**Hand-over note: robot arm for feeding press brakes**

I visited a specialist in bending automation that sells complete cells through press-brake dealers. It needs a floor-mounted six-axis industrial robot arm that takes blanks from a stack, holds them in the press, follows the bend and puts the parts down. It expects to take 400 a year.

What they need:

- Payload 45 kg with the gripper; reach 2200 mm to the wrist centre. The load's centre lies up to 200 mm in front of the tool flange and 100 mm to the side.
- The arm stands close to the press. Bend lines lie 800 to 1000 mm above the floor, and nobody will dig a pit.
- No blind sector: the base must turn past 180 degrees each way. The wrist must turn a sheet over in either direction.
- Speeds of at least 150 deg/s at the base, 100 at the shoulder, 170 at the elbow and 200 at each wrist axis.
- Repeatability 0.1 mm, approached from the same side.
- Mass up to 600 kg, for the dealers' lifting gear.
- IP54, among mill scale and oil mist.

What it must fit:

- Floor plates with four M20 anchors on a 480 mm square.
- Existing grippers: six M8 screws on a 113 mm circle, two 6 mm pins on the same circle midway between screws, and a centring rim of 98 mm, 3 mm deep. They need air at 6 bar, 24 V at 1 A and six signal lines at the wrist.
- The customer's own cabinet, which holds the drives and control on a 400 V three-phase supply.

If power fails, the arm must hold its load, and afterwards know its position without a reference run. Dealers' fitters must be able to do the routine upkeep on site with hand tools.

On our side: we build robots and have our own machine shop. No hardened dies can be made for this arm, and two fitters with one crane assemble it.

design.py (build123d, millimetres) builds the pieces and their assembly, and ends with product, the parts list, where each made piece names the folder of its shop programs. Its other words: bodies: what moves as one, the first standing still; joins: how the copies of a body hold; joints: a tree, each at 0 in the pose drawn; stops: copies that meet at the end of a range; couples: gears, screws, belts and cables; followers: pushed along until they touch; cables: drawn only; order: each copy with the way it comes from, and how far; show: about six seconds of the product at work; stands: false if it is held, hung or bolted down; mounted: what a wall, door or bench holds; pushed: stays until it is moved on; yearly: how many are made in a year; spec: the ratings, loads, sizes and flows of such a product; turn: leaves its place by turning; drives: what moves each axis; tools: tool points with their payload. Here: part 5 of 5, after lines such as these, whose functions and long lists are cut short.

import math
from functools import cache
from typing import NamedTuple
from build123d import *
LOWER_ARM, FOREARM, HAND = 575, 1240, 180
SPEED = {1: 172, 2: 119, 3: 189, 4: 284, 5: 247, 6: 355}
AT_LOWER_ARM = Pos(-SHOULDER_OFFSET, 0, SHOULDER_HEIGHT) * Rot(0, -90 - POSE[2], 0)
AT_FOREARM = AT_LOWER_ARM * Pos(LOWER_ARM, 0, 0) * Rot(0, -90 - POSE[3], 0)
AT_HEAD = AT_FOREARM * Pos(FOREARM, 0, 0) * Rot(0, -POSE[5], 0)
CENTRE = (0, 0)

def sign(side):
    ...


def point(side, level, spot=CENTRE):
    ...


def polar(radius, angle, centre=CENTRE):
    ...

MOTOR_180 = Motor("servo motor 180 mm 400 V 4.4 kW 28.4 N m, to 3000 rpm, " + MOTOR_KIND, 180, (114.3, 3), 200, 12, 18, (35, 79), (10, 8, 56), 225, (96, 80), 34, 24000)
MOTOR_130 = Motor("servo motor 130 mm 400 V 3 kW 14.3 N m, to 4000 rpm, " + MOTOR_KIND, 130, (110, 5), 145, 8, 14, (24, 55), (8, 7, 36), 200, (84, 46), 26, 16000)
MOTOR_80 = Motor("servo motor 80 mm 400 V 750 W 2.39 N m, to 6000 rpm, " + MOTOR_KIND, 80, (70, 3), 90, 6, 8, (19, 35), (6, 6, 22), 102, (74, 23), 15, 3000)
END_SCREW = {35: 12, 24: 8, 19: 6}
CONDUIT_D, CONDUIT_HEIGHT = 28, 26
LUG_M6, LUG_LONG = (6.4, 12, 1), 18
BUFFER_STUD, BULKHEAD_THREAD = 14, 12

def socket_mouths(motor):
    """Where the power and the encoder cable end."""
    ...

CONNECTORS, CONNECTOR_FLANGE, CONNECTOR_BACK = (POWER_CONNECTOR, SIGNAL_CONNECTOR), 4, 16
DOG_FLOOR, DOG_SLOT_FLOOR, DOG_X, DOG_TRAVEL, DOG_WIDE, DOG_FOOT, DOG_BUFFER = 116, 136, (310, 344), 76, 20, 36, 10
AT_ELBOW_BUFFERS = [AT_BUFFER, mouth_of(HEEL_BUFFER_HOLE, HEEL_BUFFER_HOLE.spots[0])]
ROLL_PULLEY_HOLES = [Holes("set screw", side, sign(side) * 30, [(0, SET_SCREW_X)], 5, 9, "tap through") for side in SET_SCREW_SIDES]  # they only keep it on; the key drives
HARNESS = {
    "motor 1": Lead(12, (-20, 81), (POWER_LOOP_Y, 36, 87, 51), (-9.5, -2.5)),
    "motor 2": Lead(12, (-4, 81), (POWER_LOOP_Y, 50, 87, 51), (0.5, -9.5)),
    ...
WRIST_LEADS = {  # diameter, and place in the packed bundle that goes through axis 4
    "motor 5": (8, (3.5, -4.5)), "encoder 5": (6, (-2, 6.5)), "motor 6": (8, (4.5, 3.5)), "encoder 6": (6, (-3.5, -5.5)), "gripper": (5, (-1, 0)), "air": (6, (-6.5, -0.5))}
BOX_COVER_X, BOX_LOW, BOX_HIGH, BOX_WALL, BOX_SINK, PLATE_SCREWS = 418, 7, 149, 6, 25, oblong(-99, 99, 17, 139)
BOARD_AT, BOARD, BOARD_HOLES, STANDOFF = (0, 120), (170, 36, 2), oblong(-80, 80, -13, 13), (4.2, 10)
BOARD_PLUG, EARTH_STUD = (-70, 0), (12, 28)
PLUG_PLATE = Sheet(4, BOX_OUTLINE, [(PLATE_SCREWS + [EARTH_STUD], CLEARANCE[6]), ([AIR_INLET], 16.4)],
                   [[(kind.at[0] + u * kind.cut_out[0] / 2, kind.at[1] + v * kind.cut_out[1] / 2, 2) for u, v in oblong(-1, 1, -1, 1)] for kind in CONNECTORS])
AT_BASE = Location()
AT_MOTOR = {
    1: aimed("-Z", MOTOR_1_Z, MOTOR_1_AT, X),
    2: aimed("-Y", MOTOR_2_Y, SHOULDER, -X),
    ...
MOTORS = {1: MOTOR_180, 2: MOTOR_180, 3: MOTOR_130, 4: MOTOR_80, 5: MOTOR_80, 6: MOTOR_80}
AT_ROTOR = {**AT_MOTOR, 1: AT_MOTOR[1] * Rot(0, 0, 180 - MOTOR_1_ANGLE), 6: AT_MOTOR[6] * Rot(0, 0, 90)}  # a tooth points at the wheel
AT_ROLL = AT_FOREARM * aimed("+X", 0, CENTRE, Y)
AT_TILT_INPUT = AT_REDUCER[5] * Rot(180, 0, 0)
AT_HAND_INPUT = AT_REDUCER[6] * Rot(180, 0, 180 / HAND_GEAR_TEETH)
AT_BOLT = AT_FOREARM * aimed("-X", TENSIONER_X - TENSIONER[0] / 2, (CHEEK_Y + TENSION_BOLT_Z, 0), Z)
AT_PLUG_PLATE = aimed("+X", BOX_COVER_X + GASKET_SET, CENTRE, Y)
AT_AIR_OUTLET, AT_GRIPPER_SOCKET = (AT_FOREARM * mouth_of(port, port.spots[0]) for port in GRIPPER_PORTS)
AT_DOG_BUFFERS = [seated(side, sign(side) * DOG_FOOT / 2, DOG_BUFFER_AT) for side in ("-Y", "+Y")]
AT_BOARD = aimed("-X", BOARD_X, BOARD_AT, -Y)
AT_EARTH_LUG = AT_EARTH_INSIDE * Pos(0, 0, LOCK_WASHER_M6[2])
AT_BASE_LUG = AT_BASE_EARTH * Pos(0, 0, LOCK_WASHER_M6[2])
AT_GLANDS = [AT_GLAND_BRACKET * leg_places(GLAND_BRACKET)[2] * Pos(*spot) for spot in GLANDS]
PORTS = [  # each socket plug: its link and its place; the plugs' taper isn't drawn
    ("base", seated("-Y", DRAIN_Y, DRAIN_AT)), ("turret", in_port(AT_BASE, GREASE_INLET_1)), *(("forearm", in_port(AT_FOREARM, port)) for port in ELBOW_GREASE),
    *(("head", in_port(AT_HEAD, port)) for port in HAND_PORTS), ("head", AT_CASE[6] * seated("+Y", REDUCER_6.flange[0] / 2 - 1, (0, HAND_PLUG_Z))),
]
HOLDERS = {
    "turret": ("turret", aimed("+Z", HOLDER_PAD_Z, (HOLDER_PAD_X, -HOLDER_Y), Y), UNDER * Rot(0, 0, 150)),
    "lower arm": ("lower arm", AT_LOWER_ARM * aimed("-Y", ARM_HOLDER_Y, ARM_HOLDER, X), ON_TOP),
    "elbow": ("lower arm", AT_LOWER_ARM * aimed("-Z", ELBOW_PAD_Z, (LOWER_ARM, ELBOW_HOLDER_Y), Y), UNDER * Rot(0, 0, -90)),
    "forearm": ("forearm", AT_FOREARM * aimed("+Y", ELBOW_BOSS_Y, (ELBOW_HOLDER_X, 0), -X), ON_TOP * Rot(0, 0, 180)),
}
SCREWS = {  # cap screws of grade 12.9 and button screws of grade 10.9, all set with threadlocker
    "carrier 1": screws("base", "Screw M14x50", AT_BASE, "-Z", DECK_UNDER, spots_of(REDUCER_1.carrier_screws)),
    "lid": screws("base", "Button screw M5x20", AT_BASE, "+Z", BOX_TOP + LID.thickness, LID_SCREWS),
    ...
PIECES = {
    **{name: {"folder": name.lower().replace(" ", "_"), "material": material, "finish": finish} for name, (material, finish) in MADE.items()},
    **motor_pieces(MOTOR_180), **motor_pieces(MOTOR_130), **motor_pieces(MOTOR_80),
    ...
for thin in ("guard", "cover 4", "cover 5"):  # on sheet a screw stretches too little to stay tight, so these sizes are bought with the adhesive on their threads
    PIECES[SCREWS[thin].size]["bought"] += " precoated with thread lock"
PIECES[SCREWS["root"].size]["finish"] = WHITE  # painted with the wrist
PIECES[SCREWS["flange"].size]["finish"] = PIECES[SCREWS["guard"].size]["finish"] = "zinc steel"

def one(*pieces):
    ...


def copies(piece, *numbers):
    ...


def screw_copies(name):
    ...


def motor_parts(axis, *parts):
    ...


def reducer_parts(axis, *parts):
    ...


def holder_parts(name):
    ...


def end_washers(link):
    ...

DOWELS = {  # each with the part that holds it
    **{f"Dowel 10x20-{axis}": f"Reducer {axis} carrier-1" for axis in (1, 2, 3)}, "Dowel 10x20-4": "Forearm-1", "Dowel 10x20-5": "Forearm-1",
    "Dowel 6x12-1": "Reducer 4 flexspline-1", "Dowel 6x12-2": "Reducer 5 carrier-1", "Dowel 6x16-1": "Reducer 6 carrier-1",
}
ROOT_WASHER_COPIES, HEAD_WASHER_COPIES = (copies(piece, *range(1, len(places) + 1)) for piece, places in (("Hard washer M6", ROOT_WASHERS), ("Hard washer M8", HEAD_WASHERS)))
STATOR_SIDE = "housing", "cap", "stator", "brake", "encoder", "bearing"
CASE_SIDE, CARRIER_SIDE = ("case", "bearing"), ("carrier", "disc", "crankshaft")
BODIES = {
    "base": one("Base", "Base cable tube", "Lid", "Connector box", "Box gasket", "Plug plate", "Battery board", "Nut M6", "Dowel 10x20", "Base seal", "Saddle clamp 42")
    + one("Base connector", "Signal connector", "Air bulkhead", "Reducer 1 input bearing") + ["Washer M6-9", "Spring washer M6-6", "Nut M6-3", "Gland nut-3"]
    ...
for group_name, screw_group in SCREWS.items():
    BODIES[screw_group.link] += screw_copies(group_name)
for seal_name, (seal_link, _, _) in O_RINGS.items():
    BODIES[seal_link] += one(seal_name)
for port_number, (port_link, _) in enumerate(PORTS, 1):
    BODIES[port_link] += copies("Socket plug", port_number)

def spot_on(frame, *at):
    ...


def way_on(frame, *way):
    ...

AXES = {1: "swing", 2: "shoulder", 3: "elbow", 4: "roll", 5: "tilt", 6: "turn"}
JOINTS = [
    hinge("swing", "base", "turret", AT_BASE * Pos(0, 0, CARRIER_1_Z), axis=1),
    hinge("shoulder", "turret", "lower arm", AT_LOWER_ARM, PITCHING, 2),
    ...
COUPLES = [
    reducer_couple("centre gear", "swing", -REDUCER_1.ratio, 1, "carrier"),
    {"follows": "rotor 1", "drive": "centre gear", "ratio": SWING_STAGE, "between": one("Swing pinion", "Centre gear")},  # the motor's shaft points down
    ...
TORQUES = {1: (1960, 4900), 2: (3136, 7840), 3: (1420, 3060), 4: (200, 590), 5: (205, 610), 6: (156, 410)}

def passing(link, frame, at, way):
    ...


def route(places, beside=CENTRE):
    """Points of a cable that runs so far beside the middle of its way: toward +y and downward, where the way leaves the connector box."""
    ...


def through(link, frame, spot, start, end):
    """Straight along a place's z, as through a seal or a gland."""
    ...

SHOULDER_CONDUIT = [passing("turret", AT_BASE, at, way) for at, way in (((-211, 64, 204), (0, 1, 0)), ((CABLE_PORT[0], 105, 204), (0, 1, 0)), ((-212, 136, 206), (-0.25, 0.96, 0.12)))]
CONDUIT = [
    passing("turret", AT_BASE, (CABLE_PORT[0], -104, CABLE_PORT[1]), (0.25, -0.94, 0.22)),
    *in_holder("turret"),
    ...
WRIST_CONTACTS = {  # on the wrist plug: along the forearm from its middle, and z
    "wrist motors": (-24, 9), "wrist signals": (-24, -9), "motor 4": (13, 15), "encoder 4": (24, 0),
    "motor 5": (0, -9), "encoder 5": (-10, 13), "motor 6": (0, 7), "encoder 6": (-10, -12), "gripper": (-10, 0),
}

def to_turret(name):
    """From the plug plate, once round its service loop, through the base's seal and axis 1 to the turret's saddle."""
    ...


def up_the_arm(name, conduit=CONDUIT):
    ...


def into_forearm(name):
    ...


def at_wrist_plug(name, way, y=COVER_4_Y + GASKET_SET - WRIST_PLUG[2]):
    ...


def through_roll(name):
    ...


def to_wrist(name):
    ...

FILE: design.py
def to_motor(axis, lead):
    """The last stretch of a motor's power cable (lead 0) or of its encoder cable (lead 1)."""
    link = {1: "turret", 2: "turret", 3: "lower arm", 4: "forearm", 5: "wrist", 6: "head"}[axis]
    before = []
    if axis == 1:
        loops = [((-196, -20, 384), (0, 0, 1)), ((-134, 16, 464), (0.6, 0.5, 0.6))], [((-174, 4, 372), (0, 0, 1)), ((-116, 36, 450), (0.7, 0.6, 0.4)), ((-65, 101, 552), (0, 0.1, 1))]
        before = [passing(link, AT_BASE, at, way) for at, way in loops[lead]]
    if axis == 2:
        before = [passing(link, AT_BASE, (-218 + 10 * lead, 20 - 10 * lead, 268), (0, 0, -1)), *((link, Pos(0, 0, 3 - 10 * lead) * place) for _, place in SHOULDER_CONDUIT)]
    if axis == 3:
        before = [passing(link, AT_LOWER_ARM, (462 + 8 * lead, -286 - 50 * lead, -98 - 14 * lead), (0.7 - 0.3 * lead, -0.7 - 0.2 * lead, 0.1))]
    if axis == 4:
        name, bends = (("motor 4", [((432, 1, 19), (1, -0.1, -0.1)), ((456, -1, 8), (1, 0, -0.5))]), ("encoder 4", [((427.5, 7.5, 0), (1, 0, 0))]))[lead]
        before = [at_wrist_plug(name, -1), at_wrist_plug(name, -1, 36 - 10 * lead), *(passing(link, AT_FOREARM, *bend) for bend in bends)]
    if axis == 5 and not lead:
        before = [passing(link, AT_FOREARM, (820, 18, -2), (1, 0, 0))]
    if axis == 6:
        z = 25 - 50 * lead
        before = [passing("wrist", AT_FOREARM, (895, -28, 0.8 * z), (1, -0.4, 0)), passing("wrist", AT_FOREARM, (928, -68, z), (0, -1, 0)), *through("wrist", AT_GLANDS[1 - lead], CENTRE, -8, 27),
                  passing("wrist", AT_FOREARM, (1190, -158 - 8 * lead, z / 4 - 80), (1, 0, 0)), passing(link, AT_HEAD, (15 - 11 * lead, -153 - 8 * lead, -10), (0, 0, 1)),
                  passing(link, AT_HEAD, (-22 - 30 * lead, -95, 95), (-0.2, 1, 0))]
    return route([*before, passing(link, AT_MOTOR[axis], socket_mouths(MOTORS[axis])[lead], (1, 0, 0) if axis > 3 else (0, -1, 0))])


def into_fitting(place):
    return route([passing("wrist", place, (0, 0, -BULKHEAD_THREAD), (0, 0, 1))])


def earth_lead(contact, spots, lug):
    start = passing("base", AT_PLUG_PLATE, (*contact, PLUG_PLATE.thickness - CONNECTOR_BACK), (0, 0, -1))
    return cable(4, route([start, *(passing("base", AT_BASE, *spot) for spot in spots), passing("base", lug, (LUG_LONG, 0, 3.2), (-1, 0, 0))]), "green plastic")


def cable(d, points, finish="black rubber"):
    return {"d": d, "finish": finish, "through": points}


# Supply: all from the controller's cabinet, through the two base connectors. Its stop button opens the contactors of the drives and lets the brakes fall.
#   400 V three-phase from six servo drives, through the base connector. Each drive has its breaker, and trips on overload and when its encoder reports the motor too hot.
#     Motors 1 and 2: 17 A (42 A peak), 70 A contacts, 4 x 4 mm2. Motor 3: 9 A (27 A peak), 40 A contacts, 4 x 2.5 mm2.
#     Motors 4 to 6: 2.5 A (8 A peak), 16 A contacts, 0.75 mm2; one cable takes all three to the wrist plug in the forearm, and from there each has its own.
#     The cores are thin-walled ETFE, for twisting.
#   24 V 5 A from the cabinet's six fused brake outputs, signal connector: 1.1 A for motors 1 and 2, 0.8 A for motor 3, 0.4 A for the others.
#     Each brake's pair joins its motor's power cable in the box, and isn't drawn apart from it
#   5 V 1.2 A from the drives' encoder inputs, signal connector: each encoder's shielded cable, 0.2 A, with its data pair and its battery pair;
#     those of motors 4 to 6 share one cable with the gripper's lines as far as the wrist plug.
#   24 V 1 A and six signal lines from the cabinet's fused inputs and outputs, signal connector, to the gripper's socket on the wrist; beside it the air hose ends, 6 bar.
#   3.6 V 1 mA from the battery board: its lead goes to the signal connector, where it joins the six battery pairs.
#   Protective earth: from the base connector to the stud on the plug plate and to a screw in the base, whose bare face earths the box;
#     and a core in each power cable to the motor's housing, whose bare flange earths the link that it is screwed to: no earth passes through a bearing.
KINDS = list(enumerate(("motor", "encoder")))
CABLES = [
    *(cable(CONDUIT_D, route(way), "black plastic") for way in (CONDUIT, SHOULDER_CONDUIT)),
    *(cable(HARNESS[f"{kind} {axis}"].d, to_turret(f"{kind} {axis}") + to_motor(axis, lead)) for axis in (1, 2) for lead, kind in KINDS),
    *(cable(HARNESS[f"{kind} 3"].d, up_the_arm(f"{kind} 3", CONDUIT[:10]) + to_motor(3, lead)) for lead, kind in KINDS),  # a T-piece lets them out of the conduit
    *(cable(HARNESS[name].d, into_forearm(name) + route([passing("forearm", AT_FOREARM, (285, 30, WRIST_CONTACTS[name][1]), (1, 0.1, 0)), at_wrist_plug(name, 1)])) for name in ("wrist motors", "wrist signals")),
    *(cable(WRIST_LEADS[f"{kind} 5"][0], to_motor(4, lead)) for lead, kind in KINDS),
    *(cable(WRIST_LEADS[f"{kind} {axis}"][0], to_wrist(f"{kind} {axis}") + to_motor(axis, lead)) for axis in (5, 6) for lead, kind in KINDS),
    cable(WRIST_LEADS["gripper"][0], to_wrist("gripper") + into_fitting(AT_GRIPPER_SOCKET)),
    cable(HARNESS["air"].d, into_forearm("air") + route([passing("forearm", AT_FOREARM, (210, 18, -25), (1, -0.2, 0))]) + through_roll("air") + into_fitting(AT_AIR_OUTLET), "blue plastic"),
    cable(3, route([passing("base", AT_BOARD, (*BOARD_PLUG, BOARD[2]), (0, 0, 1)), passing("base", AT_PLUG_PLATE, (80, 100, -42), (0, -1, 0)), passing("base", AT_PLUG_PLATE, (90, 80, -12), (0, 0, 1))]), "red plastic"),
    earth_lead((-92, 62), [((393, -92, 48), (0, 0, -1)), ((407, -70, 29), (0.35, 0.9, -0.2))], AT_EARTH_LUG),
    earth_lead((-92, 82), [((386, -92, 104), (-0.2, 0, 1)), ((378, -64, 132), (0, 1, 0)), ((374, 18, 136), (0, 1, 0)), ((371, 33, 121), (0, 0, -1)), ((369, 18, 106), (0, -1, 0))], AT_BASE_LUG),
]


# ---------------------------------------------------------------- order of assembly
def put(names, frame=None, side="+Z", travel=0):
    return {"put": names, **({"from": way_on(frame, *point(side, sign(side))), "travel": travel} if frame else {})}


def screw_in(name, sunk=0):
    group = SCREWS[name]
    return put(screw_copies(name), group.places[0], "+Z", int(group.size.rpartition("x")[2]) + sunk + 2)


def built_aside(name, steps, frame, side, travel):
    return [{"group": name, "steps": steps}, put([f"@{name}"], frame, side, travel)]


def motor_with_key(axis):
    return [put(motor_parts(axis, *STATOR_SIDE, "rotor")), put(motor_parts(axis, "key"), AT_ROTOR[axis], "+X", 12)]


def on_shaft(wheel, link, frame):
    """A keyed wheel, held by two washers and a screw in the shaft's end."""
    return [put([wheel], frame, "+Z", 60), *(put([washer], frame, "+Z", 30) for washer in end_washers(link)), screw_in(link, 22)]


def plug_in(number, travel=30):
    return put(copies("Socket plug", number), PORTS[number - 1][1], "+Z", travel)


def motor_with_input(axis):
    """The reducer's input gear comes loose with it, and goes in on the motor's shaft."""
    washer = f"Sealing washer M{END_SCREW[MOTORS[axis].shaft[0]]}"
    return [*motor_with_key(axis), put(reducer_parts(axis, "input"), AT_ROTOR[axis], "+Z", 80), put(one(washer), AT_ROTOR[axis], "+Z", 25), screw_in(f"rotor {axis}", 20)]


def whole_reducer(axis):
    return reducer_parts(axis, *CASE_SIDE, *CARRIER_SIDE, *{1: ("input", "input bearing"), 2: (), 3: ()}.get(axis, ("input",)))


def holder_steps(name):
    (_, plate, holder), (plate_copy, holder_copy) = HOLDERS[name], holder_parts(name)
    steps = [put([plate_copy]), put([holder_copy], plate * holder, "+Z", 10), screw_in(f"{name} holder")]
    return [*built_aside(f"{name} holder", steps, plate, "+Z", 100 if name == "forearm" else 60), screw_in(f"{name} plate")]


def put_by(names, frame, *moves):
    """They are brought in from the side and then along their holes."""
    return {"put": names, "path": [[round(math.hypot(*move) * v, 3) for v in way_on(frame, *move)] for move in moves]}


BASE_STEPS = [
    put(one("Base")),
    put(one("Base cable tube"), AT_BASE, "+Z", 45), plug_in(1),
    *built_aside("dog", [put(one("Stop dog")), *(put([f"Dog buffer-{n}"], place, "+Z", 16) for n, place in enumerate(AT_DOG_BUFFERS, 1))], AT_BASE, "+Z", 50),
    put(one("Lid"), AT_BASE, "+Z", 10), screw_in("lid"),
    *built_aside("turret", [
        put(one("Turret")), plug_in(2), put(one("Lip seal 80", "Case O-ring 1"), AT_BASE, "-Z", 150), put(one("Stop plate"), AT_BASE, "-Z", 25), screw_in("stop plate"),
        *built_aside("reducer 1", [  # the bearing is pressed on while the bare gear lies on the anvil
            put(whole_reducer(1)),
            *built_aside("gear and bearing", [put(one("Centre gear")), put(one("Centre bearing inner ring", "Centre bearing outer ring"), AT_BASE, "+Z", 20)], AT_BASE, "+Z", 10),
            screw_in("centre gear")], AT_BASE, "-Z", 130),
        screw_in("case 1"), put(one("Carrier O-ring 1", "Dowel 10x20"), AT_BASE, "-Z", 15)], AT_BASE, "+Z", 180),
    screw_in("carrier 1", 100),
    put(one("Saddle clamp 42"), AT_BASE, "-Z", 100), screw_in("base saddle", 90),
    put(["Saddle clamp 42-2"], AT_BASE, "+Z", 170), screw_in("turret saddle", 160), put(one("Motor O-ring 1"), AT_BASE, "+Z", 15),
    *built_aside("motor 1", [*motor_with_key(1), put(one("Swing pinion"), AT_ROTOR[1], "+Z", 80),
                             *(put([washer], AT_ROTOR[1], "+Z", 25) for washer in one("Wide washer M12", "Spring washer M12")), screw_in("pinion", 20)], AT_BASE, "+Z", 110),
    screw_in("motor 1", MOTOR_180.length),
    *holder_steps("turret"),
]
ARM_STEPS = [
    *built_aside("lower arm", [
        put(one("Lower arm")), put(copies("Grease plug", 1, 2), AT_LOWER_ARM, "-Y", 60),
        *(put([f"Elbow buffer-{n}"], AT_LOWER_ARM * place, "+Z", 20) for n, place in enumerate(AT_ELBOW_BUFFERS, 1)),
        put(one("Case O-ring 2"), AT_LOWER_ARM, "+Y", 70),
        put(whole_reducer(2), AT_LOWER_ARM, "+Y", 70), screw_in("case 2"), put(one("Carrier O-ring 2"), AT_LOWER_ARM, "+Y", 30), put(["Dowel 10x20-2"], AT_LOWER_ARM, "+Y", 15),
        *built_aside("forearm", [
            put(one("Forearm")), put(one("Case O-ring 3"), AT_FOREARM, "-Y", 70), put(whole_reducer(3), AT_FOREARM, "-Y", 70), screw_in("case 3", 15),
            put(one("Carrier O-ring 3"), AT_FOREARM, "-Y", 10), put(["Dowel 10x20-3"], AT_FOREARM, "-Y", 15)], AT_BASE, "+Y", 70),
        screw_in("carrier 3", 50), put(one("Lip seal 40"), AT_LOWER_ARM, "-Y", 80)], AT_BASE, "-Y", 160),
    screw_in("carrier 2", 80),
    put(one("Lip seal 55"), AT_BASE, "+Y", 90),
    *built_aside("motor 2", motor_with_input(2), AT_BASE, "+Y", 230), screw_in("motor 2", MOTOR_180.length),
    *built_aside("motor 3", motor_with_input(3), AT_BASE, "-Y", 190), screw_in("motor 3", MOTOR_130.length),
    plug_in(3, 110), plug_in(4, 110), put_by(one("Elbow seal"), AT_FOREARM, (-45, 0, 0), (0, 150, 0)),
    *holder_steps("lower arm"), *holder_steps("elbow"), *holder_steps("forearm"),
    put(one("Saddle clamp 24"), AT_FOREARM, "+Y", 180), screw_in("arm saddle", 170), put(copies("Dowel 10x20", 4, 5), AT_FOREARM, "+X", 15),
    *built_aside("roll drive", [
        put(one("Reducer plate")),
        put(one("Reducer 4 case", "Reducer 4 bearing", "Reducer 4 flexspline", "Reducer 4 wave generator"), AT_FOREARM, "+X", 90), screw_in("case 4", 25),
        put(one("Roll cable tube"), AT_FOREARM, "-X", 170), put(one("Circlip", "Dowel 6x12"), AT_FOREARM, "+X", 12),
        put(one("Key 4x4x20"), AT_ROLL, "+X", 6), put(one("Roll pulley"), AT_FOREARM, "-X", 50),
        *(put([f"Set screw M5x8-{n}"], AT_ROLL, hole.side, 130) for n, hole in enumerate(ROLL_PULLEY_HOLES, 1)),
        {"put": one("Roll belt"), "in_place": "wound"},  # an endless belt, laid over its pulley before the motor's goes into it
        *built_aside("motor 4", [*motor_with_key(4), put(one("Motor plate"), AT_MOTOR[4], "+Z", 40), screw_in("motor 4", MOTOR_80.length),
                                 *on_shaft("Motor pulley-1", "rotor 4", AT_ROTOR[4])], AT_FOREARM, "-X", 50),
        put(copies("Washer M6", 1, 2, 3, 4), AT_FOREARM, "-X", 10), screw_in("plate 4")], AT_FOREARM, "+X", 180),
    screw_in("through 4", 30), screw_in("ears", 35),
]
HEAD_STEPS = [
    put(one("Wrist head")), plug_in(5), plug_in(6), put(one("Case O-ring 6"), AT_HEAD, "+X", 25),
    *built_aside("reducer 6", [put(whole_reducer(6)), plug_in(7, 14), put(["Key 6x6x14-2"], AT_HAND_INPUT, "+X", 10), *on_shaft("Hand gear-1", "input 6", AT_HAND_INPUT)], AT_HEAD, "+X", 55),
    screw_in("case 6", 6),
    put(one("Dowel 6x16"), AT_HEAD, "+X", 10), put(one("Flange spacer"), AT_HEAD, "+X", 25), put(one("Tool flange"), AT_HEAD, "+X", 10), screw_in("flange", 10),
]
WRIST_STEPS = [
    put(one("Wrist body")), put(one("Wrist seal"), AT_FOREARM, "-X", 30),
    put(whole_reducer(5), AT_FOREARM, "-Y", 60), screw_in("case 5", 7), put(["Dowel 6x12-2"], AT_FOREARM, "-Y", 10),
    *built_aside("head", HEAD_STEPS, AT_FOREARM, "-Y", 50), put(HEAD_WASHER_COPIES, AT_HEAD, "-Y", 20), screw_in("carrier 5", 16),
    put(one("Motor O-ring 6"), AT_HEAD, "-X", 15),
    *built_aside("motor 6", motor_with_key(6) + on_shaft("Hand pinion-1", "rotor 6", AT_ROTOR[6]), AT_HEAD, "-X", 62),
    put_by(screw_copies("motor 6"), AT_HEAD, (-MOTOR_80.length - MOTOR_80.cap[1] - 16, 0, 0), (0, -120, 0)),
    put(one("Tie bracket"), AT_HEAD, "-Y", 10), screw_in("tie bracket"),
    put(one("Key 6x6x14"), AT_TILT_INPUT, "+X", 8), *on_shaft("Tilt pulley-1", "input 5", AT_TILT_INPUT),
    *built_aside("motor plate 5", [put(one("Tensioner")), put(one("Tension bolt"), AT_BOLT, "+Z", 32), put(["Nut M6-2"], AT_BOLT, "-Z", 22), put(["Motor plate-2"], AT_BOLT, "-Z", 20)], AT_FOREARM, "+Y", 50),
    screw_in("tensioner", 40), put(copies("Washer M6", 5, 6, 7, 8), AT_FOREARM, "+Y", 40), screw_in("plate 5", 40),
    *built_aside("motor 5", motor_with_key(5), AT_FOREARM, "-Y", 190), screw_in("motor 5", MOTOR_80.length + 20),
    *on_shaft("Motor pulley-2", "rotor 5", AT_ROTOR[5]),
    {"put": one("Tilt belt"), "in_place": "wound"},  # an endless belt, laid over both pulleys while the motor's plate is slack
    put(one("Belt gasket"), AT_FOREARM, "+Y", 10), put(one("Belt cover"), AT_FOREARM, "+Y", 10), screw_in("cover 5"),
    put(one("Motor guard"), AT_FOREARM, "-Y", 90), screw_in("guard"),
]
ROOT_STEPS = [  # the wrist swells over these screws, so they take an angle-head driver; what would stand in its way is fitted after them
    *(put_by(names[3 * k:3 * k + 3], AT_FOREARM, (lift, 0, 0), (0, *polar(40, 90 * k))) for names, lift in ((ROOT_WASHER_COPIES, 5), (screw_copies("root"), 57)) for k in range(4)),
    *built_aside("glands", [put(one("Gland bracket")), put(copies("Gland nut", 1, 2), AT_GLANDS[0], "+X", 30), put(copies("Gland", 1, 2), AT_GLANDS[0], "+Z", 12)], AT_FOREARM, "-Y", 30),
    screw_in("gland bracket"), put(["Air bulkhead-2", "Gripper socket-1"], AT_FOREARM, "-Z", 15),
]
BOX_STEPS = [
    put(one("Base seal"), AT_BASE, "+X", 120), put(["Lock washer M6-6"], AT_BASE, "+X", 10), put(["Earth lug-2"], AT_BASE, "+X", 10), screw_in("base earth"),
    put(one("Connector box"), AT_BASE, "+X", 15), screw_in("box", BOX_SINK), put(one("Box gasket"), AT_BASE, "+X", 10),
    *built_aside("plug plate", [
        put(one("Plug plate")), put(copies("Standoff", 1, 2, 3, 4), AT_BASE, "+X", 12), put(one("Battery board"), AT_BASE, "-X", 10), screw_in("board"),
        put(one("Air bulkhead"), AT_BASE, "+X", 20), put(["Gland nut-3"], AT_BASE, "-X", 15), put(one("Base connector", "Signal connector"), AT_BASE, "+X", 20), screw_in("connectors"),
        put(one("Lock washer M6"), AT_BASE, "-X", 20), put(one("Earth lug"), AT_BASE, "-X", 20), screw_in("earth"),
        *(put([copy], AT_BASE, "+X", 20) for copy in ("Nut M6-1", "Washer M6-9", "Spring washer M6-6", "Nut M6-3"))], AT_BASE, "+X", 150),
    put(copies("Lock washer M6", 2, 3, 4, 5), AT_BASE, "+X", 50), screw_in("plug plate"),
]

product = {
    "name": "Six-axis bending robot, 45 kg, 2200 mm",
    "yearly": 400,
    "pieces": PIECES,
    "bodies": BODIES,
    "joins": [
        ["Base cable tube-1", "Base-1", "press"], ["Roll cable tube-1", "Reducer 4 flexspline-1", "press"],
        ["Centre bearing inner ring-1", "Centre gear-1", "press"], ["Centre bearing outer ring-1", "Turret-1", "glue"],  # it slides in, with retaining compound, so nothing is pressed through the balls
        ["Lip seal 80-1", "Turret-1", "press"], ["Lip seal 55-1", "Turret-1", "press"], ["Lip seal 40-1", "Lower arm-1", "press"],
        ["Base seal-1", "Base-1", "press"], ["Elbow seal-1", "Forearm-1", "press"], ["Wrist seal-1", "Wrist body-1", "press"],
        *([pin, host, "glue"] for pin, host in DOWELS.items()),  # they slide in, with retaining compound, so nothing is pressed through a reducer's bearings
        *([standoff, "Plug plate-1", "press"] for standoff in copies("Standoff", 1, 2, 3, 4)),
    ],
    "joints": JOINTS,
    "couples": COUPLES,
    "followers": [{"joint": "dog", "between": one("Stop dog", "Stop plate"), "pushed": True}],
    "stops": [{"joint": "dog", "at": end, "between": [f"Dog buffer-{n}", "Base-1"]} for n, end in enumerate((-DOG_TRAVEL, DOG_TRAVEL), 1)],
    "drives": [{"joint": AXES[axis], "by": motor_parts(axis, "stator", "rotor"), "rated": rated, "peak": peak, "speed": SPEED[axis], "brake": True} for axis, (rated, peak) in TORQUES.items()],
    "tools": [{"on": "Tool flange-1", "at": spot_on(AT_HEAD, HAND, 0, 0), "payload_kg": 45}],
    "cables": CABLES,
    "order": [
        *BASE_STEPS, *ARM_STEPS, *built_aside("wrist", WRIST_STEPS, AT_FOREARM, "+X", 20), *ROOT_STEPS,
        put(one("Zero pointer"), AT_FOREARM, "+Y", 10), screw_in("pointer"),
        put(one("Forearm gasket"), AT_FOREARM, "+Y", 10),
        *built_aside("cover", [put(one("Forearm cover")), put(one("Wrist plug"), AT_FOREARM, "-Y", 10), screw_in("wrist plug")], AT_FOREARM, "+Y", 35), screw_in("cover 4"),
        put(one("Conduit ball"), AT_BASE, "-Y", 60),
        *BOX_STEPS,
    ],
    "show": [
        {"move": {"swing": 95, "shoulder": 62, "elbow": 12, "tilt": 54}, "seconds": 1.6},
        {"move": {"shoulder": 45, "elbow": 0, "tilt": 83}, "seconds": 0.6},
        {"move": {"swing": -30, "shoulder": 70, "elbow": -15, "roll": 180, "tilt": 73, "turn": -180}, "seconds": 1.6},
        {"move": {"shoulder": 76, "elbow": -30, "tilt": 30}, "seconds": 0.8},
        {"move": {"shoulder": 60, "elbow": -10, "tilt": 68, "turn": 180}, "seconds": 1.2},
        {"move": {"swing": 0, "shoulder": 0, "elbow": 0, "roll": 0, "tilt": 0, "turn": 0}, "seconds": 1.4},
    ],
    "stands": False,
    "mounted": one("Base"),
    "spec": {"grams": 520000, "volts": 400, "ip": 54},
}
